Dear design office,

We build and repair stable equipment in our own workshop. Our customers are riding yards that can't find people to push barrows all day. We want a self-driving electric barrow with a tipping skip and plan to build 25 a year. Our own fitters will assemble and service it with hand tools.

It carries 180 kg of loose muck, feed or bedding, and at least 200 litres of strawy muck. People fill it by fork, so the rim should be no higher than 1.2 m. It must pass a 1.0 m doorway and be no longer than 1.5 m. We are aiming for 200 kg empty. At the heap it empties itself within 15 seconds on level ground, and it must not fall over if the load sticks.

It drives a stored route, obeys a hand-held remote or follows a person, at up to 6 km/h. Yards have short ramps of up to 20%, which it must climb and hold fully laden, also with the power off. An emergency stop must be in reach, and restarting must take a deliberate act. One charge lasts four hours of normal work, and it charges overnight from a 230 V socket. Please keep to 48 V on board, which our test gear suits.

It also moves a 1,600 kg trailer over level concrete at 3 km/h, with the skip laden. The trailer has a coupling for a 50 mm ball to ISO 1103, with the ball's centre about 430 mm above the floor. Allow for 1,600 N of pull there. Our yard blades should go on without tools: each hangs from a 25 mm cross bar and locks on a 12 mm pin at each side, 112 mm below the bar.

The barrow lives in muck, straw dust and ammonia, and gets hosed down.

Regards,
Workshop manager

The designer's answer:

## What the yard asks of the machine

I count 229 kg empty, so 409 kg laden (an estimate until it is weighed). Three cases size most pieces:

- **Ramp, 20%, laden:** 409 x 9.81 x 0.196 = 786 N. At a 238 mm tyre radius that is 94 N m a wheel to hold, and about 108 to climb with 3% rolling resistance.
- **Skip fully tipped, load stuck:** nearly all the weight is on two wheels, about 2,000 N each.
- **Trailer:** 1,600 N at the ball. Rolling at 3% takes 2,009 x 9.81 x 0.03 = 591 N, or 70 N m a wheel.

## Layout: what loses, and by how much

The drive wheels stand under the pouring end and two castors under the electronics tower. The hitch is at the tower end, the blade mount at the drive end.

| Choice | Alternative | Why it loses |
|---|---|---|
| Two driven wheels, two castors | Four fixed wheels, one motor a side | Turning on the spot drags the tower-end wheels sideways under 1,284 N: 0.7 x 1,284 x 675 / 655 x 0.238 = 220 N m a side; the motors peak at 150 |
| Geared motors | Hub motors | The brake would have to hold 94 N m at the wheel; behind 42:1 it holds 2.2 |
| Hinge 75 mm beyond the axle | Hinge 100 mm further out, for reach | A stuck load and the skip then pull with about 64 kg m; the machine holds about 57 |
| Lead batteries, 39 kg | Lithium, about 12 kg | They sit 350 mm inside the axle; 27 kg less there takes 9.5 kg m from a margin of 10 |

Until the drive end has the foot called for below, the last row decides against the mass target. The lead is ballast that also stores energy.

## Tipping without falling over

The actuator stands nearly upright, 370 mm between pins, and pushes 159 mm from the hinge. Its 200 mm stroke turns the skip 80 degrees, so the pouring face, which rises 34 degrees at rest, falls 46.

| Position | Needed | Available |
|---|---|---|
| Start, full bulk load | 470 N m / 0.146 m = 3.2 kN push | 4.5 kN |
| Full tip, everything stuck | about 3.1 kN pull | 4.5 kN |

At 16 mm/s the stroke takes 12.5 s. The actuator's beam, 30 x 50 x 2 tube across 400 mm, sees about 107 MPa from full thrust and up to 30 more from the actuator's lean, even with its ends taken as free. The 5.3 kN pull of a load jammed at the lip makes that 126 and 35, against 235.

At full tip a stuck load lies 236 mm beyond the axle: 180 x 0.236 = 42 kg m, about 47 with the skip, against about 57. That leaves roughly 2 degrees of ground slope. A load that slides until its centre lies about 50 mm further out, and then jams, uses up this margin. The computer therefore only creeps with the skip up, and shortens the stroke where the ground falls toward the lip. That isn't enough: the drive end needs a foot that stands on the ground before the pouring face passes level, which ends the creeping and takes room near the yard blade. That is 93 mm or 5.8 s into the stroke, and by then the load's centre is only 6 mm beyond the axle. What lowers it, and how it clears the blade, is still to be worked out. The model that follows has none yet, so please build no barrow for use until the foot is drawn in and has held the whole load jammed at the lip. There the load's centre can lie 127 mm further out than in the table, which adds 180 x 9.81 x 0.127 / 0.101 = 2.2 kN to the actuator's pull and makes it 5.3 kN. One that holds no more than its 4.5 kN thrust would fall 0.8 kN short, so this one holds 6 kN at rest. It can't draw such a load back, though: how the load is cleared, and what holds it while the actuator still moves, must be worked out too.

The hinge bushes sit beside the frame's cheeks, so the 25 mm pin works in shear. A spring pin locks the raised skip for work beneath it.

## Two drives in a 400 mm frame

Each drive has a 600 W motor, a 10:1 planetary gearbox and an 84:20 gear pair. It gives 1.9 x 42 x 0.94 = 75 N m rated and 150 peak. Wheel speed at 6 km/h is 67 rpm, or 2,800 at the motor.

A drive reaches 312 mm in from its side plate. Two on one line need 624 mm, so they are clocked 60 degrees apart. Their axes then pass 104 mm apart, and each 87 mm brake clears the other drive's motor and gearbox.

At peak the pinion loads its shaft with about 1.9 kN, or 2.02 kN if nothing is lost on the way. The gearbox allows 2 kN, so the peak current must come down a little. The outer wheel bearing carries 2,000 x 124 / 61 = 4.1 kN at full tip, within a 6205's static rating of 7.8 kN. A side knock at the tyre can add 238 / 61 = 3.9 times its own force, so kerbs are to be tested.

The spring-applied brake gives 3 x 42 = 126 N m, 1.34 times the ramp. It slows the machine at 0.26 g; the castors lift at 216 / 612 = 0.35 g. A brake above 4 N m would lift them.

## Pieces, materials and processes

At 25 a year I avoid moulds and dies. Sheet is laser cut and folded, and round parts are turned from bar.

| Pieces | Material | Process and what it asks |
|---|---|---|
| Deck, 3 mm; tower, 2 mm | S235 | Laser, fold, weld; reliefs at the corners |
| Rails, beams, runners | S235 box tube | Saw, drill, weld |
| Motor plates, 8 mm | S355 | Laser; saddle open below |
| Skip body, 2 mm; sides, 1.5 mm | S355 | Laser, fold, fillet weld |
| Axle housings, gear cases | 6061-T6 | Turn; mill |
| Axle shafts, ball pin | 42CrMo4 | Turn from tempered bar; grind the shaft's seats |
| Gears | 16MnCr5 | Hob, case-harden, grind the bore |
| Hubs, hinge pin | C45 | Turn, harden the hub's nose for the seal, grind |
| Cap, mounting and power plates | 5052-H32 | Laser; cap and power plate folded |
| Gaskets; battery mat | Foam; EPDM | Cut from sheet |

The skip floor carries 1,770 N on 673 x 497 mm, or 5.3 kPa. Outside the runners it spans 187 mm. Even as a cantilever it sees 3 x 0.0053 x (187 / 2)² = 139 MPa, against 355.

Wheels, castors, motors, gearboxes, brakes, actuator, batteries and electrical units are bought, except for one interface board, so the fitters can replace them.

## Stopping, power and wiring

Stop button, radio stop and a watched heartbeat from the computer all act on one safety relay. It opens the contactor, disables the motor controllers and lets both brakes close. Only the reset button brings it back.

Four 12 V, 32 Ah blocks hold 1.54 kWh. Four fifths of that is 307 W for four hours; I estimate 305 W average use. The 5 A charger returns a full charge in about 6.5 hours plus its final stage.

The heavy battery and motor leads stay under the deck. Signal and light supply leads enter the tower through sealing grommets, and the mains lead through its own gland; leads to the drive end run round the battery tray, so the hatch stays clear. The actuator's leads end in a free bend that follows its swing.

## Assembly and service

1. Weld frame and deck, then coat. Fit the hitch, power plate and actuator.
2. Build each drive on the bench round its ready-pressed axle unit, lift it into its saddle from below and bolt it.
3. Fit charger, battery tray, tie bar, skid plate, castors and wheels.
4. Lower the batteries through the hatch and clamp them.
5. Build the tower on the bench, bolt it on from below, plug it in and close it.
6. Pin the skip at its hinge, set the actuator's eye and pin it, then trim the buffers.

The right drive comes out downward once its wheel, the skid plate and the tie bar are off. The left one can only follow it, because its motor lies above the right one's. The hatch is reached with the skip raised and locked; the isolator can also be reached with it down.

## Check against the brief

| Target | Verdict |
|---|---|
| 180 kg | Met from about 0.8 kg a litre (3.2 of 4.5 kN push); missed for lighter feed or bedding, which fills the skip first. Is that enough, or must the skip grow? Dense goods centred more than about 320 mm from the hinge stall the actuator |
| 200 litres | Met: about 230, if the muck stands at 45 degrees at the open mouth |
| Rim 1.2 m, door 1.0 m, length 1.5 m | Met: about 1.09, 0.86 and 1.31 m; the rim swings up to about 1.47 m while tipping |
| 200 kg empty | Missed: about 229 kg. May it weigh that plus the foot, or shall I work out lithium batteries? Once the foot guards against tipping they can save about 27 kg, but they cost more, need the motors' peak torque cut so that a laden start doesn't lift the castors, and still leave 202 kg plus the foot |
| Empty in 15 s | Stroke met, 12.5 s, if the foot comes down within its first 5.8 s; how muck slides, and whether it piles up to the lip while the barrow stands, is to be tested |
| No fall with a stuck load | Missed if the whole load slides until its centre lies more than about 50 mm further out, and then jams; the foot must prevent that. Stuck where it lay, it leaves 2 degrees spare by calculation; to be tested |
| 6 km/h | Met tower first; limited to 3 km/h skip first |
| 20% ramp | Brake torque met; grip on a wet ramp to be tested. Climbing is within peak torque but above rated; heating to be tested |
| Four hours | To be tested; the estimate has no reserve, so aged or cold batteries fall short: larger blocks or a midday charge must be worked out |
| Overnight charge, 48 V | Met for charging, battery and drives; a converter feeds the controls and brakes with 24 V. Does your test gear take that too? |
| Hand tools | Met for whole units; changing a wheel bearing also takes a press. I therefore order the axle units ready pressed, from housing to hub, and one more as a spare; that costs more |
| Trailer | Ball height (431 mm) met. Torque not shown: 70 of 75 N m rated rests on an assumed 3%, so the trailer's resistance is to be measured. The drives pull 1,260 N at most, so I take 1,600 N as the hitch's load; grip, and the hitch bracket under 1,600 N, to be tested |
| Yard blade | Bar and pins met: 26 mm hooks, 12 mm spring pins 112 mm below. The blade's width between its side plates is still to be agreed |
| Stop and deliberate restart | Provided on the tower's left side and the hand transmitter; to be tested. Someone on the right without the transmitter can't reach a stop: a second button is needed there and isn't in the model yet |
| Route, remote, following | Hardware provided; to be tested. It stops for people only through the computer, not the safety relay: a risk assessment must settle before release what safety-rated sensor it needs |
| Hosing, ammonia | To be tested |

A likely weak spot is the skip floor beside the cross tube. My floor sum doesn't cover a local peak at a weld's end, so that peak and its fatigue life are to be worked out before release.

design.py (build123d, millimetres) builds the pieces and their assembly, and ends with product, the parts list, where each made piece names the folder of its shop programs. Its other words: bodies: what moves as one, the first standing still; joins: how the copies of a body hold; joints: a tree, each at 0 in the pose drawn; loops: pins that close a linkage; couples: gears, screws, belts and cables; rolls: how it runs on the floor; cables: drawn only; order: each copy with the way it comes from, and how far; show: about six seconds of the product at work; along: threaded on before the wire is fixed; carries: the load of its use; yearly: how many are made in a year; spec: the ratings, loads, sizes and flows of such a product; drives: what moves each axis; tools: tool points with their payload; unit: two parts of one bought reducer or screw. Part 1 of 4:

FILE: design.py
"""Self-driving electric stable barrow with a tipping skip. The tower and castors are at -y, the drive wheels at +y."""
from math import acos, asin, atan2, ceil, cos, degrees, hypot, pi, radians, sin, sqrt, tan

from build123d import *


# Sheet and plate; every bend has an inside radius of one thickness unless it names its own
THIN, SHEET, DECK_T, PLATE, RIB_T = 1.5, 2, 3, 8, 5
SEAM = 0.3  # gap of a welded corner
CLEAR = {3: 3.4, 4: 4.5, 5: 5.5, 6: 6.6, 8: 9, 10: 11, 12: 13.5}  # clearance holes by thread
CLINCH_HOLE = {3: 4.2, 4: 5.4, 6: 8.7}
RIVET_HOLE, RIVET_HEAD = {6: 9, 8: 11}, 1.5

# Deck
DECK_Z, DECK_L = 525, 1020
DECK_HALF, DECK_FLARE = 337, 3  # at the apron's corners; degrees a side
FACE_HALF, WING = 200, 15  # flat middle of apron and tower; sweep of their wings
APRON_SIDE, APRON_MID, APRON_KNEE, APRON_SLOPE = 170, 262, 122, 35
APRON_R, APRON_SWEEP_R = 85, 215
SKIRT_KNEE, SKIRT_END, ARCH_R = (140, 168), 80, 254
HATCH_Y, HATCH_OPEN, HATCH_SIZE = 485, (336, 316), (360, 364)
HATCH_SCREWS = [(x, y) for x in (-130, 0, 130) for y in (-170, 170)]
GASKET_T, GASKET_FITTED, GASKET_STOP = 3, 2, 10  # washers in the foam set its squeeze to a third
CABLE_OPEN_Y, CABLE_OPEN = 150, (250, 190)  # under the tower
ROD_SLOT_Y, ROD_SLOT = 770, (56, 116)
CHARGER_AT, CHARGER_SCREWS = (302, 471), 76
BREAKER_AT, TOGGLE_D = (293, -70), 14  # along the left skirt, height

# Tower, from the deck's top
TOWER_Y, TOWER_HALF, TOWER_BACK, TOWER_LEAN, TOWER_H, TOWER_R = 20, 238, 288, 11, 447, 4
TOWER_OPEN, TOWER_OPEN_Z = (300, 355), 217.5
TOWER_BOLTS = [(x, y) for x in (-222, 222) for y in (60, 255)]  # from below, outside the rails and clear of the castor pads
GROMMETS, GROMMET_HOLE, GROMMET_PCD, LEAD_D = [(-70, 110), (70, 110)], 30, 16, 4  # five leads each
WEEP_AT, WEEP_D = (0, 230), 3  # lets condensate out
BEND_MARK = (3, 2.5)  # notches in the foot beside the wings' bends
GLAND_AT, GLAND_HOLE = (-108, 165), 16.5  # the mains lead's own way through the floor
PANEL_HALF, PANEL_LOW = 176, 1.5
PANEL_SCREWS = [(x, z) for x in (-168, 168) for z in (30, 400)]
PANEL_SEAL, SEAL_EAR = 10, 10  # the gasket's width beside the opening, and its reach round the screws
WINDOW, WINDOW_Z, WINDOW_R = (250, 50), 349, 16
PANE, PANE_T = (276, 74), 3
MESH_PITCH, MESH_STRAND, MESH_T = (8, 5), 1, 0.8
BADGE_D, BADGE_T, BADGE_Z, BADGE_RIM = 80, 4, 163, 3
CAP_LOW, CAP_TOP, CAP_R, CAP_GAP = 425, 535, 4, 3  # its front edge drips clear of the panel's gasket
CAP_SCREWS = [(x, 432) for x in (-170, 0, 170)]  # along the back wall
SWITCH_HOLE = 22.3  # IEC 60947-5-1 panel hole
STOP_AT = (40, 358)  # along the left wall, height
KEY_AT, RESET_AT, INLET_AT, AERIAL_AT = (135, 300), (135, 240), (150, 120), (135, 385)

# Hitch
HITCH_Z, HITCH_SIZE, HITCH_BOLTS = 333, (185, 122), (134, 72)
EAR_W, EAR_SPAN, EAR_NOSE, BALL_Y = 80, 92, 26, -70  # ISO 1103 wants 65 free behind the ball's centre
BALL_D, BALL_NECK, BALL_RISE = 50, 28, 52  # ISO 1103 coupling ball; its centre over the upper ear
COLLAR_D, COLLAR_H, BALL_SHANK, BALL_SHANK_L, CLIP_WIRE = 50, 10, 28, 110, 4
BALL_HOLE_Z, BALL_PLAY = -EAR_SPAN - 3, 0.8

# Castors
CASTOR_X, CASTOR_Y, CASTOR_TRAIL, CASTOR_ANGLE = 225, 160, 65, 25
CASTOR_R, CASTOR_W, CASTOR_RIM_R, CASTOR_BLOCKS = 135, 85, 62, 44
CASTOR_RIB = (104, 41.5, 1.5)  # the ring on each sidewall: radius, offset, section's radius
CASTOR_H, CASTOR_PLATE, CASTOR_HOLES, CASTOR_T = 305, (160, 140), (126, 108), 4
FORK_TOP, FORK_W, FORK_L, RACE_D = 285, 110, 124, 104
SPACER_D, SPACER_BORE, SPACER_H = 20, 10.5, 20

# Drive wheels, 18 x 8.50-8
AXLE_Y, TYRE_R, TYRE_W, TYRE_X = 835, 238, 205, 327.5
LUGS, LUG_H, LUG_W, LUG_PHASE = 12, 18, 20, 15
TYRE_RIB = (184, 97.5, 4)  # the ring on each sidewall where the lugs end: radius, offset, section's radius
RIM_R, RIM_W, RIM_FLANGE_R, RIM_T = 101, 164, 116, 3
WHEEL_PCD, WHEEL_PILOT, DISC_T = 100, 60, 5  # 4 x 100 wheel fitting

# Frame
RAIL, TUBE_WALL = (30, 50), 2
FRAME_HALF = 200
RAIL_X, RAIL_Z = FRAME_HALF - RAIL[0] / 2, DECK_Z - DECK_T - RAIL[1] / 2
RAIL_Y0, RAIL_Y1 = DECK_T + PLATE, DECK_L - 10
RAIL_LOW, FRAME_IN = RAIL_Z - RAIL[1] / 2, FRAME_HALF - RAIL[0]
MEMBER_YS, CLIP_X, CLIP_D, CLIP_REACH = (280, 690, 845), 122, 25, 21
CASTOR_BEAM, CASTOR_BEAM_L, CASTOR_BEAM_WALL = (60, 40), 600, 3
HITCH_PLATE_TOP, CHEEK_TOP = 515, 512
PAD_Z = CASTOR_H + SPACER_H
BEAM_TOP = PAD_Z + PLATE + CASTOR_BEAM[1]
FOOT_BEAM_Y, FOOT_BEAM_Z = 708, 170  # the beam that the actuator stands on
FOOT_BEAM_VENT = (0, 150)  # in its underside, near one end, where it is bent least
SADDLE_D, SADDLE_PLAY, DRIVE_PCD = 76, 0.8, 150
BELLY_Z, BELLY_SCREW, TIE_AT = 126, (-76, 150), (77, 150)  # from the axle, height
TIE_D, TIE_THREAD, TIE_DRILL = 20, 20, 25  # diameter; depths of its M10 holes
MOUNT_Y, MOUNT_Z, MOUNT_T = 1052, (270, 440), 4
HAND_HOLE, HAND_HOLE_Z = (210, 110), 350  # reaches both brakes' release levers
HOOK_AT, HOOK_BAR, LOCK_AT = (1090, 410), 25, (1090, 298)
SONAR_X, SONAR_Z, SONAR_D = 135, 385, 18

# Skip, from the front edge of its floor
SKIP_Y, SKIP_FLOOR_L, SKIP_L, SKIP_H = 332, 497, 883, 463
SKIP_LEAN, POUR_ANGLE, RIM_FALL = 10, 34, 5
SKIP_HALF, SKIP_LOW_HALF, STEP_TOP, STEP_LOW = 360, 338, 170, 232
SKIP_RIM, SKIP_LIP, SKIP_PROUD, HEEL_R = 26, 21, 6, 20
SKIP_FOOT_Y, SKIP_FOOT_L, SKIP_CROSS_Y = 375, 446, 724
RUNNER, RUNNER_X = (30, 40), 135
RUNNER_Y = (352, SKIP_CROSS_Y + RUNNER[0] / 2)  # they end short of the actuator's pin
RIB_LAP, RIB_REACH, PIN_ACCESS = 80, 120, 26  # along the runner; up the pouring face; the way in for the pin and its key
BUFFER_X, BUFFER_D, BUFFER_H, BUFFER_STUD = 203, 40, 25, 23
BUFFER_SET = 5  # stud left free with its jam nut; set so that the buffers bear just before the actuator is home
SKIP_Z = DECK_Z + BUFFER_H + BUFFER_SET + RIVET_HEAD + sum(RUNNER)
HINGE, HINGE_D, HINGE_PIN_L = (910, 648), 25, 352  # close under the pouring face, so that the tipped load stays near the axle
CHEEK_R, CHEEK_TAPER = 23, 10  # round the hinge; degrees a side
CHEEK_HALF = (HINGE[1] - DECK_Z + DECK_T + 4 + CHEEK_R / sin(radians(CHEEK_TAPER))) * tan(radians(CHEEK_TAPER))
BODY_LOCK_DROP, BODY_LOCK_SLOT = 62, (18, 13)  # the pin that holds the raised skip, under the hinge, and the slot that it enters
PIVOT_D, PIVOT_BORE, PIVOT_L, BUSH_D, BUSH_L, BUSH_FLANGE = 35, 27, 320, 28, 20, 1.5
BUSH_PRESS, BUSH_PLAY = 0.08, 0.08  # on the diameter; the press closes the bore, and leaves it at 25 E10
KEEPER, KEEPER_DROP, KEEPER_PITCH = (60, 20, 5), 18, 36  # DIN 15058 keeper plate, under the pin's axis

# Tipping actuator
RAM_FOOT, RAM_EYE, RAM_STROKE, FORK_GAP = (717, 232), (758, 600), 200, 30
RAM_PIN, RAM_HOLE = 12, 12.2  # each fork is drilled first and welded on a jig pin
EYE_THREAD, EYE_NUT, EYE_SET = 16, 8, 5  # the rod's eye: its thread, the height of its jam nut, and how far it can be set each way
RAM_L = hypot(RAM_EYE[0] - RAM_FOOT[0], RAM_EYE[1] - RAM_FOOT[1])
RAM_LEAN = degrees(atan2(RAM_EYE[0] - RAM_FOOT[0], RAM_EYE[1] - RAM_FOOT[1]))
CRANK, BASE = (hypot(y - HINGE[0], z - HINGE[1]) for y, z in (RAM_EYE, RAM_FOOT))
SHUT, OPEN = (degrees(acos((CRANK ** 2 + BASE ** 2 - length ** 2) / (2 * CRANK * BASE))) for length in (RAM_L, RAM_L + RAM_STROKE))
TIP_RANGE = ceil(10 * (OPEN - SHUT)) / 10

# Drive unit: z runs outward along the axle from the motor plate's inner face, x toward the motor
DRIVE_CLOCK = {1: 0, -1: 60}  # right and left, so that the motors pass each other
MODULE, WHEEL_TEETH, PINION_TEETH, BACKLASH, PLANET_RATIO = 2, 84, 20, 0.1, 10
CENTRES = MODULE * (WHEEL_TEETH + PINION_TEETH) / 2
CASE_D, CASE_BORE, CASE_PCD, LOBE_D = 204, 176, 190, 90
FLANGE_T, SPIGOT_H, CASE_H, CASE_FLOOR = 16, 3, 45, 12
CASE_BACK = -FLANGE_T - CASE_H
PLANET_PCD, PLANET_PILOT, PLANET_PILOT_H, PINION_BORE, PINION_ROOM = 70, 60, 4, 48, 42
BOSS_D, BOSS_END, HOUSING_BORE = 72, 84, 46
BEARING_D, BEARING_OD, BEARING_W, BEARING_Z = 25, 52, 15, (-4, 57)  # 6205
SEAL_D, SEAL_OD, SEAL_W, SEAL_Z = 40, 55, 7, 76.5  # DIN 3760, against a shoulder; the bearing passes its seat freely
SUPPORT_D, SUPPORT_T = 35, 2  # DIN 988 ring on each bearing's inner ring
PRESS, SLIP, SPIGOT_PLAY = 0.01, 0.02, 0.12  # on the diameter
GEAR_Z, GEAR_W, GEAR_HUB, GEAR_HOLES, GEAR_HOLE_D, GEAR_HOLE_PCD = -43, 20, 42, 10, 25, 115
PINION_Z, PINION_W, PINION_SHAFT = -45, 22, 20
SHAFT_COLLAR, SHAFT_ENDS, SHAFT_THREAD = 30, (-47, 154), 20
GEAR_KEY, HUB_KEY, PINION_KEY = (8, 7, 32), (8, 7, 40), (6, 6, 20)  # DIN 6885 A
KEY_DEPTH = {8: (4, 3.3), 6: (3.5, 2.8), 5: (3, 2.3)}  # DIN 6885 keyways in shaft and hub
GEAR_KEY_Z, HUB_KEY_Z = -24.5, 97
KEYWAY_R = 0.5
CIRCLIP = {25: (23.9, 1.3, 1.2), 20: (19, 1.3, 1.2)}  # DIN 471 groove diameter, groove width, ring
HUB_D, HUB_FLANGE_D, HUB_FLANGE_Z, HUB_END, STUD_HOLE = 50, 130, (104, 116), 124, 12.5
SEAT_END = BEARING_Z[1] + BEARING_W
GEAR_END, HUB_Z = BEARING_Z[0] - SUPPORT_T, SEAT_END + SUPPORT_T
PLANET_D, PLANET_L, MOTOR_D, MOTOR_L, MOTOR_SQUARE, MOTOR_PCD, MOTOR_SHAFT = 80, 70, 82, 120, 84, 100, 14
BRAKE_D, BRAKE_L, BRAKE_PCD, ENCODER_T = 87, 42.3, 72, 1.5

# Batteries and electrical units
BATTERY, GRIP = (77, 267, 170), (50, 10, 22)  # 6-EVF-32 block; the finger recess under each end of its lid
TRAY_T, TRAY_Z, TRAY_FLANGE, TRAY_END, TRAY_BOLT_PITCH = SHEET, 205, 27, (120, 10), 190  # the end walls' height and lip
TRAY_BRACE, TRAY_RELIEF = (16, 230), 12  # width and height of the end walls' corner braces; the round notch between brace and lip
MAT_T, PAD, PAD_FITTED, SIDE_PAD_Z = 3, (260, 30, 6), 4, 90  # the foam pads take up the blocks' tolerance
POST_D, POST_PITCH, POST_THREAD, POST_DRILL = 20, 90, 18, 23  # the clamp's posts part the two pairs of blocks; depths of their M6 holes
TRAY_IN = (4 * BATTERY[0] + POST_D + 2 * PAD_FITTED, BATTERY[1] + 2 * PAD_FITTED)
BATTERY_Z, POST_L = TRAY_Z + TRAY_T + MAT_T, MAT_T + BATTERY[2] + PAD_FITTED
CLAMP_Z, CLAMP = TRAY_Z + TRAY_T + POST_L, (290, 30, 5)
ALU_T, POWER_PLATE, POWER_Y = 3, (352, 240), 155
POWER_BOLTS = [(x, CASTOR_Y - POWER_Y + y) for x in (-48, 48) for y in (-14, 14)]
EARTH_AT, BOND_AT = (-205, 120), (-146, 115)  # earth studs in the tower's floor and under the deck
MOUNTING, MOUNTING_V, STANDOFF_L = (280, 330), 230, 20  # on the tower's back wall
MOUNTING_SCREWS = [(x, v) for x in (-128, 128) for v in (-68, 62)]
BOARD, BOARD_T, BOARD_R, BOARD_AT, BOARD_HOLES, BOARD_STANDOFF = (120, 80), 1.6, 3, (72, -8), (110, 70), 12
BRACKET_W, BRACKET_Z, BRACKET_SCREWS = 100, 329, [(-30, 74), (30, 74)]
CAMERA, CAMERA_AT, CAMERA_PITCH = (130, 30, 30), (45, 50), 45
CAMERA_PAD, CAMERA_PAD_FITTED = 2, 1.7
LAMP_X, LAMP, LAMP_PITCH = -47, (30, 14, 20), 18
# Unit: size, place on its plate, screw pattern
CONTROLLER = ((100, 130, 46), (118, 5), (30, 100))  # its screws lie clear of the castor beam and pad
CONTACTOR = ((56, 50, 50), (0, 78), (36, 0))
BREAKER = ((64, 40, 50), BREAKER_AT, (48, 0))
FUSE_BLOCK = ((76, 50, 32), (0, -82), (56, 0))
COMPUTER = ((130, 104, 42), (-70, -4), (100, 75))
CONVERTER = ((150, 70, 38), (-30, -120), (120, 50))
RELAY = ((68, 86, 60), (104, 118), (0, 60))
RECEIVER = ((66, 84, 28), (-100, 118), (0, 60))
CHARGER = (76, 170, 48)
PLUG = {12: (15, 40, 7), 20: (24, 52, 9)}  # diameter, length and thread length of the screw plugs
BOARD_SOCKETS = {"supply": (-41, -30), "brake supply": (-18, -30), "right brake": (2, -30), "left brake": (20, -30), "actuator": (40, -30),
                 "computer": (-40, 30), "lamp": (-22, 30), "relay": (-8, 30), "right sonar": (16, 30), "left sonar": (38, 30)}


# ---------------------------------------------------------------- modelling features

def sind(a):
    return sin(radians(a))


def cosd(a):
    return cos(radians(a))


def tand(a):
    return tan(radians(a))


def polar(r, angle):
    return r * cosd(angle), r * sind(angle)


def ring_of(pcd, count, start=0):
    return [polar(pcd / 2, start + k * 360 / count) for k in range(count)]


def grid(pitch, at=(0, 0)):
    """The corners of a rectangular screw pattern; two places if one pitch is 0."""
    return sorted({(at[0] + i * pitch[0] / 2, at[1] + j * pitch[1] / 2) for i in (-1, 1) for j in (-1, 1)})


def both_sides(*half):
    """The corners of an outline that is symmetric about x = 0, from those of its right half."""
    return [*half, *[(-c[0], *c[1:]) for c in reversed(half)]]


def outline(corners):
    """A sketch through corners (x, y), or (x, y, radius) where one is rounded."""
    with BuildSketch() as sketch:
        Polygon(*[c[:2] for c in corners], align=None)
        for x, y, radius in [c for c in corners if len(c) == 3]:
            fillet(sketch.vertices().sort_by_distance((x, y, 0))[0], radius)
    return sketch.sketch


def wall(plane, corners, thickness):
    """Adds a flat wall that stands on the plane."""
    extrude(plane * outline(corners), amount=thickness, dir=plane.z_dir)


def setback(angle, radius):
    """How far a bend of that radius reaches along each wall from the sharp corner."""
    return radius * tand(abs(angle) / 2)


def fold(plane, a, b, angle, thickness, radius=None):
    """Adds a bend along the edge a-b of a wall, which lies left of that edge; a positive angle turns toward the wall's thickness.
    Gives the plane of the next wall: x from b to a, y away from the bend."""
    radius = radius or thickness
    start, end, up = plane.from_local_coords(a), plane.from_local_coords(b), plane.z_dir
    along = (end - start).normalized()
    axis = Axis(start + up * (thickness + radius if angle > 0 else -radius), along * (-1 if angle > 0 else 1))
    revolve(Face(Wire.make_polygon([start, end, end + up * thickness, start + up * thickness])), axis, abs(angle))
    foot = start + along * (plane.origin - start).dot(along)
    turn = Axis((0, 0, 0), axis.direction)
    return Plane((foot - axis.position).rotate(turn, abs(angle)) + axis.position, -along, up.rotate(turn, abs(angle)))


def flange(plane, a, b, angle, length, thickness, radius=None, corner=0):
    """Adds a bend along a-b with a plain wall of that flat length. Gives the wall's plane and its far edge."""
    after = fold(plane, a, b, angle, thickness, radius)
    x1, x0 = [(plane.from_local_coords(p) - after.origin).dot(after.x_dir) for p in (a, b)]
    rounded = (corner,) if corner else ()
    wall(after, [(x0, 0), (x1, 0), (x1, length, *rounded), (x0, length, *rounded)], thickness)
    return after, (x1, length), (x0, length)


def holes(plane, places, diameter, depth):
    """Cuts round holes from the plane along its normal."""
    with BuildSketch(plane) as sketch:
        with Locations(*places):
            Circle(diameter / 2)
    extrude(sketch.sketch, amount=depth, dir=plane.z_dir, mode=Mode.SUBTRACT)


def openings(plane, places, size, radius, depth):
    """Cuts rectangles with round corners from the plane along its normal."""
    with BuildSketch(plane) as sketch:
        with Locations(*places):
            RectangleRounded(*size, radius)
    extrude(sketch.sketch, amount=depth, dir=plane.z_dir, mode=Mode.SUBTRACT)


def turned(profile, mode=Mode.ADD):
    """Revolves a profile of (radius, z) corners about z."""
    revolve(Plane.XZ * outline(profile), Axis.Z, mode=mode)


def disc(diameter, z0, z1, places=((0, 0),), mode=Mode.ADD):
    with Locations(*[(x, y, (z0 + z1) / 2) for x, y in places]):
        Cylinder(diameter / 2, abs(z1 - z0), mode=mode)


def bore(diameter, z0, z1, places=((0, 0),)):
    disc(diameter, z0, z1, places, Mode.SUBTRACT)


def chamfered_bore(diameter, z0, z1):
    r = diameter / 2
    turned([(0, z0), (r + 0.5, z0), (r, z0 + 0.5), (r, z1 - 0.5), (r + 0.5, z1), (0, z1)], Mode.SUBTRACT)


def groove(diameter, z0, z1):
    turned([(diameter / 2, z0), (diameter / 2 + 3, z0), (diameter / 2 + 3, z1), (diameter / 2, z1)], Mode.SUBTRACT)


def block(size, z0, z1, places=((0, 0),), radius=0, mode=Mode.ADD):
    with BuildSketch(Plane.XY.offset(z0)) as sketch:
        with Locations(*places):
            RectangleRounded(*size, radius) if radius else Rectangle(*size)
    extrude(sketch.sketch, amount=z1 - z0, mode=mode)


def hexagon(flats, z0, z1, mode=Mode.ADD):
    with BuildSketch(Plane.XY.offset(z0)) as sketch:
        RegularPolygon(flats / 2, 6, major_radius=False)
    extrude(sketch.sketch, amount=z1 - z0, mode=mode)


def box_tube(size, length, thickness=TUBE_WALL):
    """Adds a length of box tube, centred on the origin along z."""
    block(size, -length / 2, length / 2, radius=2 * thickness)
    block((size[0] - 2 * thickness, size[1] - 2 * thickness), -length / 2, length / 2, radius=thickness, mode=Mode.SUBTRACT)


def hub_keyway(shaft, width, z0, z1):
    """Cuts a DIN 6885 keyway on the +x side of a bore."""
    top = shaft / 2 + KEY_DEPTH[width][1]
    block((top, width), z0, z1, [(top / 2, 0)], KEYWAY_R, Mode.SUBTRACT)


def shaft_keyway(shaft, key, z, mode=Mode.SUBTRACT):
    """Cuts a DIN 6885 keyway on the +x side of a shaft, or adds the key that a bought shaft comes with."""
    width, height, length = key
    with BuildSketch(Plane.YZ.offset(shaft / 2 - KEY_DEPTH[width][0])) as sketch:
        with Locations((0, z)):
            SlotOverall(length, width, rotation=90)
    extrude(sketch.sketch, amount=height, mode=mode)


def gear_outline(teeth):
    """Involute spur teeth, 20 degrees, with one tooth on +x."""
    pitch = MODULE * teeth / 2
    base, tip, root = pitch * cosd(20), pitch + MODULE, pitch - 1.25 * MODULE

    def half_angle(r):
        pressure = acos(min(base / r, 1))
        return degrees((pi * MODULE / 2 - BACKLASH) / (2 * pitch) + tand(20) - radians(20) - tan(pressure) + pressure)

    low = max(base, root)
    radii = [low + (tip - low) * k / 4 for k in range(5)]
    with BuildSketch() as sketch:
        with BuildLine():
            for k in range(teeth):
                middle = k * 360 / teeth
                for side in (-1, 1):
                    Spline(*[polar(r, middle + side * half_angle(r)) for r in radii])
                    if low > root:
                        Line(polar(root, middle + side * half_angle(low)), polar(low, middle + side * half_angle(low)))
                CenterArc((0, 0), tip, middle - half_angle(tip), 2 * half_angle(tip))
                CenterArc((0, 0), root, middle + half_angle(low), 360 / teeth - 2 * half_angle(low))
        make_face()
    return sketch.sketch


UNDERSIDE = Plane((0, 0, 0), (-1, 0, 0), (0, 0, -1))  # a top face whose thickness hangs below it; its x runs to the left


# ---------------------------------------------------------------- deck

def wing_y(x, front=0):
    """Where the swept wing's outer face lies at x."""
    return front + (x - FACE_HALF) * tand(WING)


def side_x(y, half, front=0):
    """Where the flared side's outer face lies at y."""
    return half + (y - wing_y(half, front)) * tand(DECK_FLARE)


def left_wall(half, front=0):
    """The outer face of a flared left side, with x along it and the normal pointing in."""
    return Plane((-half, wing_y(half, front), 0), (-sind(DECK_FLARE), cosd(DECK_FLARE), 0), (cosd(DECK_FLARE), sind(DECK_FLARE), 0))


LEFT_SKIRT = left_wall(DECK_HALF)


def make_deck():
    """Top, apron, side skirts and end skirt folded from one sheet; the corners are welded and dressed. Origin: top of the apron."""
    t, bend = DECK_T, 2 * DECK_T
    face = FACE_HALF - setback(WING, bend)
    behind = (t + SEAM) / cosd(WING)
    side_y0, side_y1 = wing_y(DECK_HALF) + behind, DECK_L - bend - t
    side = [(side_x(y, DECK_HALF) - bend / cosd(DECK_FLARE), y) for y in (side_y0, side_y1)]
    end = (side[1][0] - t, DECK_L - bend)
    relief = bend + 2
    with BuildPart() as deck:
        wall(UNDERSIDE, both_sides((face, bend), (face, relief), (FACE_HALF + (relief - behind) / tand(WING), relief),
                                   (side[0][0] - t, wing_y(side[0][0] - t) + behind), *side, (end[0], side_y1), end), t)
        # apron with its two wings
        apron = fold(UNDERSIDE, (-face, bend), (face, bend), 90, t)
        deep = APRON_MID - bend
        edge = deep - (face - APRON_KNEE) * tand(APRON_SLOPE)
        wall(apron, both_sides((face, 0), (face, edge), (APRON_KNEE, deep, APRON_R)), t)
        span, shallow = (DECK_HALF - FACE_HALF) / cosd(WING) - setback(WING, bend), APRON_SIDE - bend
        for s in (1, -1):
            wing = fold(apron, *[(s * face, 0), (s * face, edge)][::s], WING, t)
            knee = (edge - shallow) / tand(APRON_SLOPE) + 14
            wall(wing, [(-s * v, u, *r) for v, u, *r in [(-bend, 0), (edge, 0), (edge - 4 * tand(APRON_SLOPE), 4), (shallow, knee, APRON_SWEEP_R),
                                                       (shallow, span), (-bend, span, bend)]], t)
        # side skirts with the wheel arches
        arch, start = (AXLE_Y, DECK_Z - TYRE_R), side_y0 - bend * sind(DECK_FLARE)
        rise = degrees(asin(ARCH_R / hypot(arch[0] - SKIRT_KNEE[0], arch[1] - SKIRT_KNEE[1])) - atan2(arch[1] - SKIRT_KNEE[1], arch[0] - SKIRT_KNEE[0]))
        fall = degrees(acos((arch[1] - SKIRT_END) / ARCH_R))
        for s in (1, -1):
            skirt = fold(UNDERSIDE, *[(s * x, y) for x, y in side][::s], 90, t)

            def at(y, depth):
                return tuple(skirt.to_local_coords(Vector(-s * side_x(y, DECK_HALF), y, -depth)))[:2]

            def on_arch(angle):
                return at(arch[0] + ARCH_R * sind(angle), arch[1] - ARCH_R * cosd(angle))

            with BuildSketch(skirt):
                with BuildLine():
                    Polyline(on_arch(fall), at(DECK_L, SKIRT_END), at(DECK_L, bend), at(start, bend), at(start, APRON_SIDE), at(*SKIRT_KNEE), on_arch(-rise))
                    ThreePointArc(on_arch(-rise), on_arch(0), on_arch(fall))
                make_face()
            extrude(amount=t, dir=skirt.z_dir)
        # end skirt
        skirt = fold(UNDERSIDE, end, (-end[0], end[1]), 90, t)
        half = side_x(DECK_L - t, DECK_HALF) - t - SEAM
        wall(skirt, both_sides((half, 0), (half, SKIRT_END - bend)), t)
        # openings and holes
        top = Plane.XY.offset(-t)
        openings(top, [(0, HATCH_Y)], HATCH_OPEN, 4, t)
        openings(top, [(0, CABLE_OPEN_Y)], CABLE_OPEN, 20, t)
        openings(top, [(0, ROD_SLOT_Y)], ROD_SLOT, 20, t)
        openings(top, grid((2 * FRAME_IN - PLATE, 0), (0, HINGE[0])), (PLATE + 3, ceil(2 * CHEEK_HALF + 3)), 1.5, t)
        holes(top, [(x, HATCH_Y + y) for x, y in HATCH_SCREWS], CLINCH_HOLE[6], t)
        holes(top, TOWER_BOLTS, CLEAR[6], t)
        holes(top, [BOND_AT], 6, t)
        holes(top, charger_screws(), CLEAR[8], t)
        holes(LEFT_SKIRT, [BREAKER_AT], TOGGLE_D + 1, t)
        holes(LEFT_SKIRT, grid(BREAKER[2], BREAKER_AT), CLEAR[4], t)
        holes(Plane.XZ.offset(-t), grid(HITCH_BOLTS, (0, HITCH_Z - DECK_Z)), CLEAR[12], t)
    return deck.part


def charger_screws():
    return [(CHARGER_AT[0] + s * CHARGER_SCREWS / 2 * sind(DECK_FLARE), CHARGER_AT[1] + s * CHARGER_SCREWS / 2 * cosd(DECK_FLARE)) for s in (-1, 1)]


# ---------------------------------------------------------------- tower (origin: on the deck, over the apron's face)

BACK_WALL = Plane((0, TOWER_BACK, 0), (1, 0, 0), (0, -cosd(TOWER_LEAN), -sind(TOWER_LEAN)))  # outer face; its normal points into the tower
LEFT_WALL = left_wall(TOWER_HALF, TOWER_Y)


def back_y(z):
    return TOWER_BACK - z * tand(TOWER_LEAN)


def make_tower_shell():
    """Front frame, wings and sides in one wrap."""
    t, outer, corner = SHEET, SHEET + TOWER_R, 90 - WING - DECK_FLARE
    front = Plane((0, TOWER_Y, 0), (-1, 0, 0), (0, 1, 0))
    face = FACE_HALF - setback(WING, outer)
    span = (TOWER_HALF - FACE_HALF) / cosd(WING) - setback(WING, outer) - setback(corner, outer)

    def depth(z):
        return (back_y(z) - wing_y(TOWER_HALF, TOWER_Y)) / cosd(DECK_FLARE) - setback(corner, outer) - SEAM

    with BuildPart() as shell:
        (w, h), mark = BEND_MARK, face - 2 * t
        wall(front, both_sides((mark - w, 0), (mark - w, h), (mark, h), (mark, 0), (face, 0), (face, TOWER_H)), t)
        for s in (1, -1):
            wing, a, b = flange(front, *[(s * face, 0), (s * face, TOWER_H)][::s], WING, span, t, TOWER_R)
            side = fold(wing, a, b, corner, t, TOWER_R)
            wall(side, [(0, 0), (-s * TOWER_H, 0), (-s * TOWER_H, depth(TOWER_H)), (0, depth(0))], t)
        openings(front, [(0, TOWER_OPEN_Z)], TOWER_OPEN, 10, t)
        holes(front, PANEL_SCREWS, CLINCH_HOLE[6], t)
        holes(LEFT_WALL, [STOP_AT, KEY_AT, RESET_AT, INLET_AT, AERIAL_AT], SWITCH_HOLE, t)
    return shell.part


def make_tower_back():
    """Floor, leaning back wall and roof, welded tight all round into the shell."""
    t, angle = SHEET, 90 + TOWER_LEAN
    reach, eave = setback(angle, 2 * t), setback(180 - angle, 2 * t)
    y0, y1, y2 = TOWER_Y + t, TOWER_BACK - reach, back_y(TOWER_H) - eave
    slope = TOWER_H / cosd(TOWER_LEAN) - reach - eave

    def inside(y):
        return side_x(y, TOWER_HALF, TOWER_Y) - t / cosd(DECK_FLARE)

    with BuildPart() as back:
        wall(Plane.XY, both_sides((FACE_HALF - 2, y0), (inside(y0 + 16), y0 + 16), (inside(y1), y1)), t)
        rear = fold(Plane.XY, (inside(y1), y1), (-inside(y1), y1), angle, t)
        wall(rear, both_sides((inside(back_y(reach) - t), 0), (inside(y2), slope)), t)
        roof = fold(rear, (inside(y2), slope), (-inside(y2), slope), 180 - angle, t)
        wall(roof, both_sides((inside(y2), 0), (inside(y0 + 16), y2 - y0 - 16), (FACE_HALF - 2, y2 - y0)), t)
        holes(Plane.XY, TOWER_BOLTS, CLINCH_HOLE[6], t)
        holes(Plane.XY, [EARTH_AT], 6, t)
        holes(Plane.XY, GROMMETS, GROMMET_HOLE, t)
        holes(Plane.XY, [GLAND_AT], GLAND_HOLE, t)
        holes(Plane.XY, [WEEP_AT], WEEP_D, t)
        holes(BACK_WALL, [*CAP_SCREWS, *[(x, MOUNTING_V + v) for x, v in MOUNTING_SCREWS]], CLINCH_HOLE[6], t)
    return back.part


def make_panel():
    with BuildPart() as panel:
        with BuildSketch():
            with Locations((0, (PANEL_LOW + CAP_LOW - 1) / 2)):
                RectangleRounded(2 * PANEL_HALF, CAP_LOW - 1 - PANEL_LOW, 2)
            with Locations((0, WINDOW_Z)):
                RectangleRounded(*WINDOW, WINDOW_R, mode=Mode.SUBTRACT)
            with Locations(*PANEL_SCREWS):
                Circle(CLEAR[6] / 2, mode=Mode.SUBTRACT)
        extrude(amount=SHEET)
    return panel.part


def make_panel_gasket():
    """Narrow beside the opening, so that four screws can squeeze it."""
    low, high, band = PANEL_SCREWS[0][1], PANEL_SCREWS[1][1], TOWER_OPEN[0] / 2 + PANEL_SEAL
    with BuildPart() as gasket:
        wall(Plane.XY, both_sides((PANEL_HALF, low - SEAL_EAR, 4), (PANEL_HALF, low + SEAL_EAR, 4), (band, low + SEAL_EAR, 4),
                                  (band, high - SEAL_EAR, 4), (PANEL_HALF, high - SEAL_EAR, 4), (PANEL_HALF, high + SEAL_EAR, 4)), GASKET_T)
        openings(Plane.XY, [(0, TOWER_OPEN_Z)], TOWER_OPEN, 10, GASKET_T)
        holes(Plane.XY, PANEL_SCREWS, GASKET_STOP, GASKET_T)
    return gasket.part


def make_window():
    """Smoked pane that passes infrared, bonded behind the panel."""
    with BuildPart() as window:
        block(PANE, 0, PANE_T, radius=12)
    return window.part


def make_mesh():
    """Expanded metal that guards the pane."""
    (px, py), (w, h) = MESH_PITCH, (WINDOW[0] - 0.6, WINDOW[1] - 0.6)
    keep = 1 - MESH_STRAND * hypot(px, py) / (px * py)
    a, b = keep * px / 2, keep * py / 2
    cells = [(i * px / 2, j * py / 2) for i in range(-int(w / px), int(w / px) + 1) for j in range(-int(h / py), int(h / py) + 1) if (i + j) % 2 == 0]
    cells = [(x, y) for x, y in cells if hypot(max(abs(x) - w / 2 + WINDOW_R, 0), max(abs(y) - h / 2 + WINDOW_R, 0)) < WINDOW_R - a - 0.3 * (abs(x) > w / 2 - WINDOW_R) + (a - b - 0.3) * (abs(x) < w / 2 - WINDOW_R)]
    with BuildSketch() as rim:
        RectangleRounded(w, h, WINDOW_R)
    with BuildPart() as mesh:
        extrude(Face(rim.wire(), [Wire.make_polygon([(x - a, y), (x, y - b), (x + a, y), (x, y + b)]) for x, y in cells]), amount=MESH_T, clean=False)
    return mesh.part


BADGE_PROFILE = [(BADGE_D / 2, 0), (BADGE_D / 2, BADGE_T - 2), (BADGE_D / 2 - 1, BADGE_T - 1), (BADGE_D / 2 - BADGE_RIM, BADGE_T - 1), (BADGE_D / 2 - BADGE_RIM - 1, BADGE_T)]


def make_badge():
    with BuildPart() as badge:
        turned([(0, 0), *BADGE_PROFILE, (0, BADGE_T)])
    return badge.part


CAP_PLANE = Plane((0, TOWER_Y - SHEET - CAP_GAP, CAP_TOP), (-1, 0, 0), (0, -sind(RIM_FALL), -cosd(RIM_FALL)))  # its top face


def make_cap():
    """Top that falls like the skip's rim, with four sides folded down over the tower; the corners are welded and dressed."""
    t, outer, height = SHEET, SHEET + CAP_R, CAP_TOP - CAP_LOW
    top, front, half = CAP_PLANE, CAP_PLANE.origin.Y, TOWER_HALF + t + 2 * SEAM
    brow_angle, back_angle = 90 + RIM_FALL, 90 - TOWER_LEAN - RIM_FALL
    bend, back_bend = setback(brow_angle, outer), setback(back_angle, outer)
    face, behind, relief = FACE_HALF - setback(WING, outer), (t + 2 * SEAM) / cosd(WING), bend + 2

    def rear(drop):
        """Where the cap's back lies, so far under its top."""
        return (back_y(CAP_TOP - drop) + t / cosd(TOWER_LEAN) - front) / (1 - tand(RIM_FALL) * tand(TOWER_LEAN))

    def side(y):
        return side_x(y + front, half, front)

    y0, y1 = wing_y(half) + behind, rear(0) / cosd(RIM_FALL) - back_bend
    edge = [(side(y) - outer / cosd(DECK_FLARE), y) for y in (y0, y1 - t)]
    end = (edge[1][0] - t, y1)
    with BuildPart() as cap:
        wall(top, both_sides((face, bend), (face, relief), (FACE_HALF + (relief - behind) / tand(WING), relief),
                             (edge[0][0] - t, wing_y(edge[0][0] - t) + behind), *edge, (end[0], y1 - t), end), t)
        brow, _, _ = flange(top, (-face, bend), (face, bend), brow_angle, height - bend, t, CAP_R)
        span = (half - FACE_HALF) / cosd(WING) - setback(WING, outer)
        for s in (1, -1):
            wing = fold(brow, *[(s * face, 0), (s * face, height - bend)][::s], WING, t, CAP_R)
            wall(wing, [(s * bend, 0), (-s * (height - bend), 0), (-s * (height - bend + 1), span), (s * (bend - 1), span, outer)], t)
            skirt = fold(top, *[(s * x, y) for x, y in edge][::s], 90, t, CAP_R)
            corners = [(rear(outer), outer), (rear(height), height), (y0 - SEAM, height)]
            corners = [skirt.to_local_coords(Vector(-s * side(y), front + y, CAP_TOP - y * tand(RIM_FALL) - drop)) for y, drop in corners]
            start = skirt.to_local_coords(top.from_local_coords((s * edge[0][0], y0)))
            wall(skirt, [(start.X, 0), (corners[0].X, 0), *[(c.X, c.Y) for c in corners[1:]]], t)
        back = fold(top, end, (-end[0], end[1]), back_angle, t, CAP_R)
        wall(back, both_sides((side(rear(0) - t) - t - SEAM, 0), (side(rear(height) - t) - t - SEAM, height / sind(back_angle) - back_bend)), t)
        holes(BACK_WALL.offset(-t), CAP_SCREWS, CLEAR[6], t)
    return cap.part


# ---------------------------------------------------------------- skip (origin: under the front edge of its floor)

RIM_START = (-SKIP_H * tand(SKIP_LEAN), SKIP_H)
STEP_ANGLE = degrees(atan2(SKIP_HALF - SKIP_LOW_HALF, STEP_LOW - STEP_TOP))


def rim_coords(y, z):
    """A point of the side view as distance along the rim and depth under it."""
    dy, dz = y - RIM_START[0], z - RIM_START[1]
    return dy * cosd(RIM_FALL) - dz * sind(RIM_FALL), -dy * sind(RIM_FALL) - dz * cosd(RIM_FALL)


def at_depth(start, angle, depth):
    """How far a line of the side view runs from start, at that angle to +y, until it is so deep under the rim."""
    return (rim_coords(*start)[1] - depth) / sind(angle + RIM_FALL)


def make_skip_body():
    """Front wall, floor and pouring face in one strip, with the front rim and the pouring lip."""
    t, outer = SHEET, 2 * SHEET
    low, high, full = SKIP_LOW_HALF - THIN, SKIP_HALF - THIN, SKIP_HALF + SKIP_RIM
    shift = setback(STEP_ANGLE, THIN)
    front_angle, rim_angle, lip_angle = 90 - SKIP_LEAN, 90 - SKIP_LEAN - RIM_FALL, 90 + POUR_ANGLE
    y0, y1 = setback(front_angle, HEEL_R + t), SKIP_FLOOR_L - setback(POUR_ANGLE, outer)

    def stepped(start, angle, used, length):
        return both_sides((low, 0), (low, at_depth(start, angle, STEP_LOW - shift) - used), (high, at_depth(start, angle, STEP_TOP - shift) - used), (high, length))

    with BuildPart() as body:
        wall(Plane.XY, both_sides((low, y0), (low, y1)), t)
        front = fold(Plane.XY, (-low, y0), (low, y0), front_angle, t, HEEL_R)
        height = at_depth((0, 0), 90 + SKIP_LEAN, t) - y0 - setback(rim_angle, t)
        wall(front, stepped((0, 0), 90 + SKIP_LEAN, y0, height), t)
        rim = fold(front, (high, height), (-high, height), -rim_angle, t)
        width = SKIP_RIM - outer - 1
        wall(rim, both_sides((full, 0), (full, width)), t)
        flange(rim, (full, width), (-full, width), -90, SKIP_LIP - outer, t, corner=2)
        # pouring face and its lip
        chute = fold(Plane.XY, (low, y1), (-low, y1), POUR_ANGLE, t)
        length = (SKIP_L - t - SKIP_FLOOR_L) / cosd(POUR_ANGLE) - (SKIP_FLOOR_L - y1) - setback(lip_angle, t)
        wall(chute, stepped((SKIP_FLOOR_L, 0), POUR_ANGLE, SKIP_FLOOR_L - y1, length), t)
        flange(chute, (high, length), (-high, length), -lip_angle, SKIP_LIP, t, corner=2)
    return body.part


def skip_side_plane(side):
    """The outer face of a side's upper wall, with x along the rim and the normal toward the left."""
    return Plane((side * SKIP_HALF, *RIM_START), (0, cosd(RIM_FALL), -sind(RIM_FALL)), (-1, 0, 0))


def make_skip_side_right():
    """Stepped side with the rim along its top and down its mouth. It stands proud of the body, to take a fillet weld."""
    t, outer, proud = THIN, 2 * THIN, SKIP_PROUD
    upper = skip_side_plane(1)
    heel = (-proud * tand(45 - SKIP_LEAN / 2), -proud)
    toe = (SKIP_FLOOR_L + setback(POUR_ANGLE, proud), -proud)
    mouth = SKIP_L - 2 * SHEET
    lip = rim_coords(mouth, toe[1] + (mouth - toe[0]) * tand(POUR_ANGLE))
    top_end = rim_coords(mouth, RIM_START[1] - (mouth - RIM_START[0]) * tand(RIM_FALL) - outer / cosd(RIM_FALL))
    below_rim = rim_coords(mouth, RIM_START[1] - (mouth - RIM_START[0]) * tand(RIM_FALL) - (outer + t) / cosd(RIM_FALL))
    big, small = setback(STEP_ANGLE, outer), setback(STEP_ANGLE, t)

    def edge(start, angle, depth):
        run = at_depth(start, angle, depth)
        return rim_coords(start[0] + run * cosd(angle), start[1] + run * sind(angle))[0]

    def span(depth):
        return edge(toe, POUR_ANGLE, depth), edge(heel, 90 + SKIP_LEAN, depth)

    with BuildPart() as side:
        (far, near), crease = span(STEP_TOP), STEP_TOP - big
        wall(upper, [(span(outer)[1], outer), (top_end[0] - t, outer), (top_end[0] - t, below_rim[1]), below_rim, lip, (far, crease), (near, crease)], t)
        step = fold(upper, (far, crease), (near, crease), STEP_ANGLE, t)
        (far_low, near_low), width = span(STEP_LOW), (STEP_LOW - STEP_TOP) / cosd(STEP_ANGLE) - big - small
        wall(step, [(near, 0), (far, 0), (far_low, width), (near_low, width)], t)
        lower = fold(step, (far_low, width), (near_low, width), -STEP_ANGLE, t)
        foot = [(u, d - STEP_LOW - small) for u, d in (rim_coords(*toe), rim_coords(*heel))]
        wall(lower, [(near_low, 0), (far_low, 0), foot[0], (*foot[1], HEEL_R + SHEET + proud)], t)
        # rim along the top; its lip runs on to close both corners
        rim = fold(upper, (0, outer), (top_end[0] - SKIP_LIP - 2 * outer, outer), -90, t)  # a slot lets the punch pass the mouth's lip
        a, b = (0, SKIP_RIM - t - outer), (t - top_end[0], SKIP_RIM - t - outer)
        wall(rim, [(0, 0), (b[0], 0), b, a], t)
        drop = fold(rim, a, b, -90, t)
        wall(drop, [(SKIP_RIM - SHEET - 1.5, 0), (SKIP_RIM - SHEET - 1.5, SKIP_LIP - outer), (b[0] - t, SKIP_LIP - outer), (b[0] - t, 0)], t)
        # rim down the mouth
        post = fold(upper, below_rim, lip, -90, t)
        x1, x0 = [(upper.from_local_coords(p) - post.origin).dot(post.x_dir) for p in (below_rim, lip)]
        width, low_end = SKIP_RIM - t - outer, x0 - 16
        wall(post, [(low_end, 0), (x1, 0), (x1, width), (low_end, width)], t)
        flange(post, (x1 - SKIP_LIP, width), (low_end, width), -90, SKIP_LIP - outer, t, corner=2)
    return side.part


def make_skip_side_left():
    with BuildPart() as side:
        add(make_skip_side_right())
        mirror(about=Plane.YZ, mode=Mode.REPLACE)
    return side.part

# ---------------------------------------------------------------- hitch

def make_hitch_bracket():
    """Plate with a notch above and below, into which the ears are welded. It lies on z = 0."""
    w, h = HITCH_SIZE
    notch, seat = EAR_W / 2 + SEAM, EAR_SPAN / 2 - PLATE
    quarter = [(notch, seat), (notch, h / 2, 4), (w / 2, h / 2, 12), (w / 2, 14), (w / 2 + 5, 0, 16)]
    with BuildPart() as bracket:
        wall(Plane.XY, both_sides(*quarter, *[(x, -y, *r) for x, y, *r in quarter[-2::-1]]), PLATE)
        holes(Plane.XY, grid(HITCH_BOLTS), CLEAR[12], PLATE)
    return bracket.part


def make_hitch_ear():
    """Its root, at y = 0, lies in the bracket's notch; a 5 mm fillet runs along the notch's floor and round both flanks, with a jig pin through the pair."""
    half = EAR_W / 2
    with BuildPart() as ear:
        wall(Plane.XY, both_sides((half, BALL_Y - EAR_NOSE, half - 2), (half, 0)), PLATE)
        holes(Plane.XY, [(0, BALL_Y)], BALL_SHANK + BALL_PLAY, PLATE)
    return ear.part


BALL_TOP, BALL_BLEND, COLLAR_BLEND = 23.5, 3, 4  # the ball's flat, from its centre; the blends at both ends of the neck


def ball_profile():
    """From the ball's flat down to the collar: (radius, z), with the radius of the arc that leads there; hollow arcs are negative."""
    r, neck, collar = BALL_D / 2, BALL_NECK / 2, COLLAR_D / 2
    drop, onto_ball = sqrt((r + BALL_BLEND) ** 2 - (neck + BALL_BLEND) ** 2), r / (r + BALL_BLEND)
    return [(sqrt(r * r - BALL_TOP ** 2), BALL_RISE + BALL_TOP), (r, BALL_RISE, r), ((neck + BALL_BLEND) * onto_ball, BALL_RISE - drop * onto_ball, r),
            (neck, BALL_RISE - drop, -BALL_BLEND), (neck, COLLAR_H + COLLAR_BLEND), (neck + COLLAR_BLEND, COLLAR_H, -COLLAR_BLEND), (collar - 2, COLLAR_H), (collar, COLLAR_H - 2)]


SHANK_PROFILE = [(BALL_SHANK / 2 - 3, -BALL_SHANK_L), (BALL_SHANK / 2, 3 - BALL_SHANK_L), (BALL_SHANK / 2, 0), (COLLAR_D / 2, 0), (COLLAR_D / 2, COLLAR_H - 2)]


def make_ball_pin():
    """ISO 1103 ball on a drop-in pin. Origin: under the collar."""
    head = ball_profile()
    with BuildPart() as pin:
        with BuildSketch(Plane.XZ):
            with BuildLine():
                Polyline(head[0], (0, BALL_RISE + BALL_TOP), (0, -BALL_SHANK_L), *SHANK_PROFILE)
                for start, end in zip(head, head[1:]):
                    RadiusArc(start[:2], end[:2], end[2]) if end[2:] else Line(start[:2], end)
            make_face()
        revolve(axis=Axis.Z)
        holes(Plane.YZ.offset(-BALL_SHANK / 2), [(0, BALL_HOLE_Z)], CLIP_WIRE + 0.5, BALL_SHANK)
    return pin.part


# ---------------------------------------------------------------- castors, bought (origin: on the floor under the swivel; wheel parts about their axle)

def make_castor_plate():
    under = CASTOR_H - CASTOR_T
    with BuildPart() as plate:
        block(CASTOR_PLATE, under, CASTOR_H, radius=10)
        bore(CLEAR[10], under, CASTOR_H, grid(CASTOR_HOLES))
        turned([(0, under), (RACE_D / 2 + 4, under), (RACE_D / 2, FORK_TOP + 8, 3), (0, FORK_TOP + 8)])  # upper race
        disc(22, FORK_TOP - CASTOR_T - 6, FORK_TOP + 8)  # king pin
        disc(56, FORK_TOP - CASTOR_T - 6, FORK_TOP - CASTOR_T - 0.1)  # lower race
    return plate.part


def make_castor_fork():
    half, t = FORK_L / 2, CASTOR_T
    with BuildPart() as fork:
        with BuildSketch(Plane.YZ):
            add(outline([(half, FORK_TOP), (-half, FORK_TOP), (-half, 190, 40), (-CASTOR_TRAIL - 22, 165, 30), (-CASTOR_TRAIL - 22, CASTOR_R - 32, 21), (half, 205, 50)]))
        extrude(amount=FORK_W / 2, both=True)
        fillet(fork.edges().filter_by(Axis.Y).group_by(Axis.Z)[-1], 2 * t)
        openings(Plane.XZ.offset(-FORK_L), [(0, (FORK_TOP - t) / 2)], (FORK_W - 2 * t, FORK_TOP - t), t, 2 * FORK_L)
        turned([(0, FORK_TOP), (RACE_D / 2 - 3, FORK_TOP), (RACE_D / 2 + 1, FORK_TOP + 7.9), (0, FORK_TOP + 7.9)])
        bore(22.1, FORK_TOP - t, FORK_TOP + 8)
        holes(Plane.YZ.offset(-FORK_W), [(-CASTOR_TRAIL, CASTOR_R)], 12, 2 * FORK_W)
    return fork.part


def make_castor_axle():
    """M12 bolt and nut through a 20 mm sleeve."""
    out, inner = FORK_W / 2, FORK_W / 2 - CASTOR_T
    with BuildPart() as axle:
        disc(12, -out - 15, out)
        hexagon(18, out, out + 7.5)
        hexagon(18, -out - 11, -out)
        disc(20, -inner, inner)
        disc(26, 36.1, inner)
        disc(26, -inner, -36.1)
    return axle.part


def make_castor_bearing():
    with BuildPart() as bearing:
        turned([(10.03, 0), (21, 0), (21, 12), (18, 12), (18, 11.3), (13.5, 11.3), (13.5, 12), (10.03, 12)])
    return bearing.part


def make_castor_rim():
    r = CASTOR_RIM_R
    half = [(21, 36), (24, 36), (24, 10, 4), (r - 13, 10, 5), (r - 12, 31, 3), (r, 34), (r, 31.5), (r - 10, 29)]
    with BuildPart() as rim:
        turned([*half, *[(x, -z, *f) for x, z, *f in reversed(half)], (21, -24), (18, -24), (18, 24), (21, 24)])
        # bent valve
        with Locations((r - 19, 0, 20)):
            Cylinder(2.5, 14, rotation=(0, 90, 0))
        disc(6, 16, 34, [(r - 26, 0)])
    return rim.part


def sidewall_ribs(radius, offset, section):
    with Locations((0, 0, offset), (0, 0, -offset)):
        Torus(radius, section)


def make_castor_tyre():
    """Block tread: three grooves round it, and bent sipes across each of the four rows."""
    r, w, seat = CASTOR_R, CASTOR_W / 2, CASTOR_RIM_R
    groove, row, shoulder = 3, 14, (CASTOR_R - 11, 35)
    with BuildPart() as sipe:
        path = [(0, -w), (3, -25), (0, -row), (4, -row / 2), (0, 0), (4, row / 2), (0, row), (3, 25), (0, w)]
        wall(Plane.YZ.offset(r - 30), [*[(y + 1.2, z) for y, z in path], *[(y - 1.2, z) for y, z in reversed(path)]], 35)
        with BuildSketch(Plane.XZ):
            with BuildLine():
                ThreePointArc((r - 26, -w - 1), (r - groove, 0), (r - 26, w + 1))
                Polyline((r - 26, w + 1), (seat, w + 1), (seat, -w - 1), (r - 26, -w - 1))
            make_face()
        revolve(axis=Axis.Z, mode=Mode.SUBTRACT)
    with BuildPart() as tyre:
        with BuildSketch(Plane.XZ):
            with BuildLine():
                Polyline((seat, 31.5), (seat - 10, 29), (seat - 10, -29), (seat, -31.5))
                ThreePointArc(shoulder, (r, 0), (shoulder[0], -shoulder[1]))
                for s in (1, -1):
                    ThreePointArc((seat, s * 31.5), (seat + 30, s * w), (shoulder[0], s * shoulder[1]))
            make_face()
            with Locations((r, 0), (r - 2.5, row), (r - 2.5, -row)):
                Rectangle(2 * groove + 2, 2.4, mode=Mode.SUBTRACT)
        revolve(axis=Axis.Z)
        sidewall_ribs(*CASTOR_RIB)
        with PolarLocations(0, CASTOR_BLOCKS, start_angle=180 / CASTOR_BLOCKS):
            add(sipe.part, mode=Mode.SUBTRACT)
    return tyre.part


# ---------------------------------------------------------------- drive wheels, bought (origin: in the middle of the tyre, z along the axle)

def make_drive_tyre():
    """Tractor tread with staggered chevron lugs."""
    w, crown, bead = TYRE_W / 2, TYRE_R - LUG_H, RIM_W / 2

    def carcass(less):
        """The casing's section, or with less the air inside it."""
        shoulder = (crown - 22 - less, w - 11 - less)
        with BuildSketch(Plane.XZ) as section:
            with BuildLine():
                Polyline((RIM_FLANGE_R, bead - less), (RIM_R - less, bead - less), (RIM_R - less, less - bead), (RIM_FLANGE_R, less - bead))
                ThreePointArc(shoulder, (crown - less, 0), (shoulder[0], -shoulder[1]))
                for s in (1, -1):
                    ThreePointArc((RIM_FLANGE_R, s * (bead - less)), (crown - 58, s * (w - less)), (shoulder[0], s * shoulder[1]))
            make_face()
        return section.sketch

    with BuildPart() as lug:
        with BuildSketch(Plane.YZ.offset(crown - 60)):
            with BuildLine():
                lead, trail = [(-60, -10), (8, 46), (58, w)], [(LUG_W - 54, -18), (LUG_W + 14, 40), (LUG_W + 64, w)]
                ThreePointArc(*lead)
                ThreePointArc(*trail)
                Line(lead[0], trail[0])
                Line(lead[2], trail[2])
            make_face()
        extrude(amount=85)
        with BuildSketch(Plane.XZ):
            with BuildLine():
                ThreePointArc((TYRE_R - 21, w - 10), (TYRE_R, 0), (TYRE_R - 21, 10 - w))
                Polyline((TYRE_R - 21, w - 10), (crown - 36, w - 4.5), (crown - 36, 4.5 - w), (TYRE_R - 21, 10 - w))
            make_face()
        revolve(axis=Axis.Z, mode=Mode.INTERSECT)
    with BuildPart() as tyre:
        revolve(carcass(0), Axis.Z)
        sidewall_ribs(*TYRE_RIB)
        with PolarLocations(0, LUGS):
            add(lug.part)
        with PolarLocations(0, LUGS, start_angle=180 / LUGS):
            add(lug.part.mirror(Plane.XY))
        revolve(carcass(7), Axis.Z, mode=Mode.SUBTRACT)
    return tyre.part


WHEEL_STUDS = ring_of(WHEEL_PCD, 4, 45)
DISC_Z = FRAME_HALF + HUB_FLANGE_Z[1] - TYRE_X


def make_drive_rim():
    """Steel rim with a drop well."""
    t, bead, well = RIM_T, RIM_W / 2, RIM_R - 14
    outside = [(RIM_FLANGE_R, bead + t), (RIM_FLANGE_R, bead), (RIM_R, bead), (RIM_R, 42), (well, 28)]
    inside = [(well - t, 29), (RIM_R - t, 43), (RIM_R - t, bead + t, 5)]
    half = [*inside, *outside]
    with BuildPart() as rim:
        turned([*half, *[(x, -z, *f) for x, z, *f in reversed(half)]])
        disc(2 * well - t, DISC_Z, DISC_Z + DISC_T)
        chamfered_bore(WHEEL_PILOT + 0.1, DISC_Z, DISC_Z + DISC_T)
        bore(13, DISC_Z, DISC_Z + DISC_T, WHEEL_STUDS)
        with Locations((well + 4, 0, 35)):  # valve
            Cylinder(4, 32, rotation=(0, -35, 0), align=(Align.CENTER, Align.CENTER, Align.MIN))
    return rim.part


# ---------------------------------------------------------------- frame (tubes lie along z with +y down; side plates are drawn in the product's y and z)

DRIVE_BOLTS = ring_of(DRIVE_PCD, 4, 45)
RAIL_L, MEMBER_L, FOOT_BEAM_L = RAIL_Y1 - RAIL_Y0, 2 * FRAME_IN, 2 * FRAME_HALF
RAIL_CLIP_HOLE = (0, HATCH_Y - (RAIL_Y0 + RAIL_Y1) / 2)
RAIL_HOLES = grid((0, TRAY_BOLT_PITCH), RAIL_CLIP_HOLE)
MEMBER_HOLES = grid((0, 2 * CLIP_X))
CASTOR_BEAM_HOLES = [(CASTOR_Y - POWER_Y - y, x) for x, y in POWER_BOLTS]
SKIP_FOOT_HOLES = grid((0, 2 * BUFFER_X))
RUNNER_L, SKIP_CROSS_L, VENT_D, ACCESS_D = RUNNER_Y[1] - RUNNER_Y[0], 2 * RUNNER_X - RUNNER[0], 6, 12
MIDDLE_RUNNER_L = SKIP_CROSS_Y - RUNNER[0] / 2 - RUNNER_Y[0]


def drilled_tube(size, length, places=(), diameter=0, depth=TUBE_WALL, thickness=TUBE_WALL):
    with BuildPart() as tube:
        box_tube(size, length, thickness)
        if places:
            holes(Plane.XZ.offset(-size[1] / 2), places, diameter, depth)
    return tube.part


def make_rail():
    with BuildPart() as rail:
        add(drilled_tube(RAIL, RAIL_L, RAIL_HOLES, RIVET_HOLE[8]))
        holes(Plane.XZ.offset(-RAIL[1] / 2), [RAIL_CLIP_HOLE], RIVET_HOLE[6], TUBE_WALL)
    return rail.part


def make_cross_member():
    return drilled_tube(RAIL, MEMBER_L, MEMBER_HOLES, RIVET_HOLE[6])


def make_actuator_beam():
    return drilled_tube(RAIL, FOOT_BEAM_L, [FOOT_BEAM_VENT], VENT_D)


def make_castor_beam():
    """The power plate's screws go in through the lower wall and bear on the upper one."""
    with BuildPart() as beam:
        add(drilled_tube(CASTOR_BEAM, CASTOR_BEAM_L, CASTOR_BEAM_HOLES, ACCESS_D, CASTOR_BEAM_WALL, CASTOR_BEAM_WALL))
        holes(Plane.XZ, CASTOR_BEAM_HOLES, CLEAR[6], CASTOR_BEAM[1] / 2)
    return beam.part


def make_castor_pad():
    with BuildPart() as pad:
        block(CASTOR_PLATE, 0, PLATE, radius=10)
        holes(Plane.XY, grid(CASTOR_HOLES), CLEAR[10], PLATE)
    return pad.part


def make_front_cheek():
    """Hangs the castor beam from the rail; its notch takes the beam."""
    low, half = PAD_Z + PLATE, CASTOR_BEAM[0] / 2 + 0.2
    with BuildPart() as cheek:
        wall(Plane.XY, both_sides((half, BEAM_TOP), (half, low), (half + 25, low), (85, CHEEK_TOP, 10)), RIB_T)
        openings(Plane.XY, [(0, 428)], (70, 56), 20, RIB_T)
    return cheek.part


def make_hitch_plate():
    """Backs the apron and ties the hitch into both rails."""
    with BuildPart() as plate:
        wall(Plane.XY, both_sides((92, 272, 12), (98, 385, 40), (FACE_HALF - 1, RAIL_LOW - 10, 10), (FACE_HALF - 1, HITCH_PLATE_TOP, 4)), PLATE)
        openings(Plane.XY, [(0, 448)], (150, 64), 25, PLATE)
        holes(Plane.XY, grid(HITCH_BOLTS, (0, HITCH_Z)), CLEAR[12], PLATE)
    return plate.part
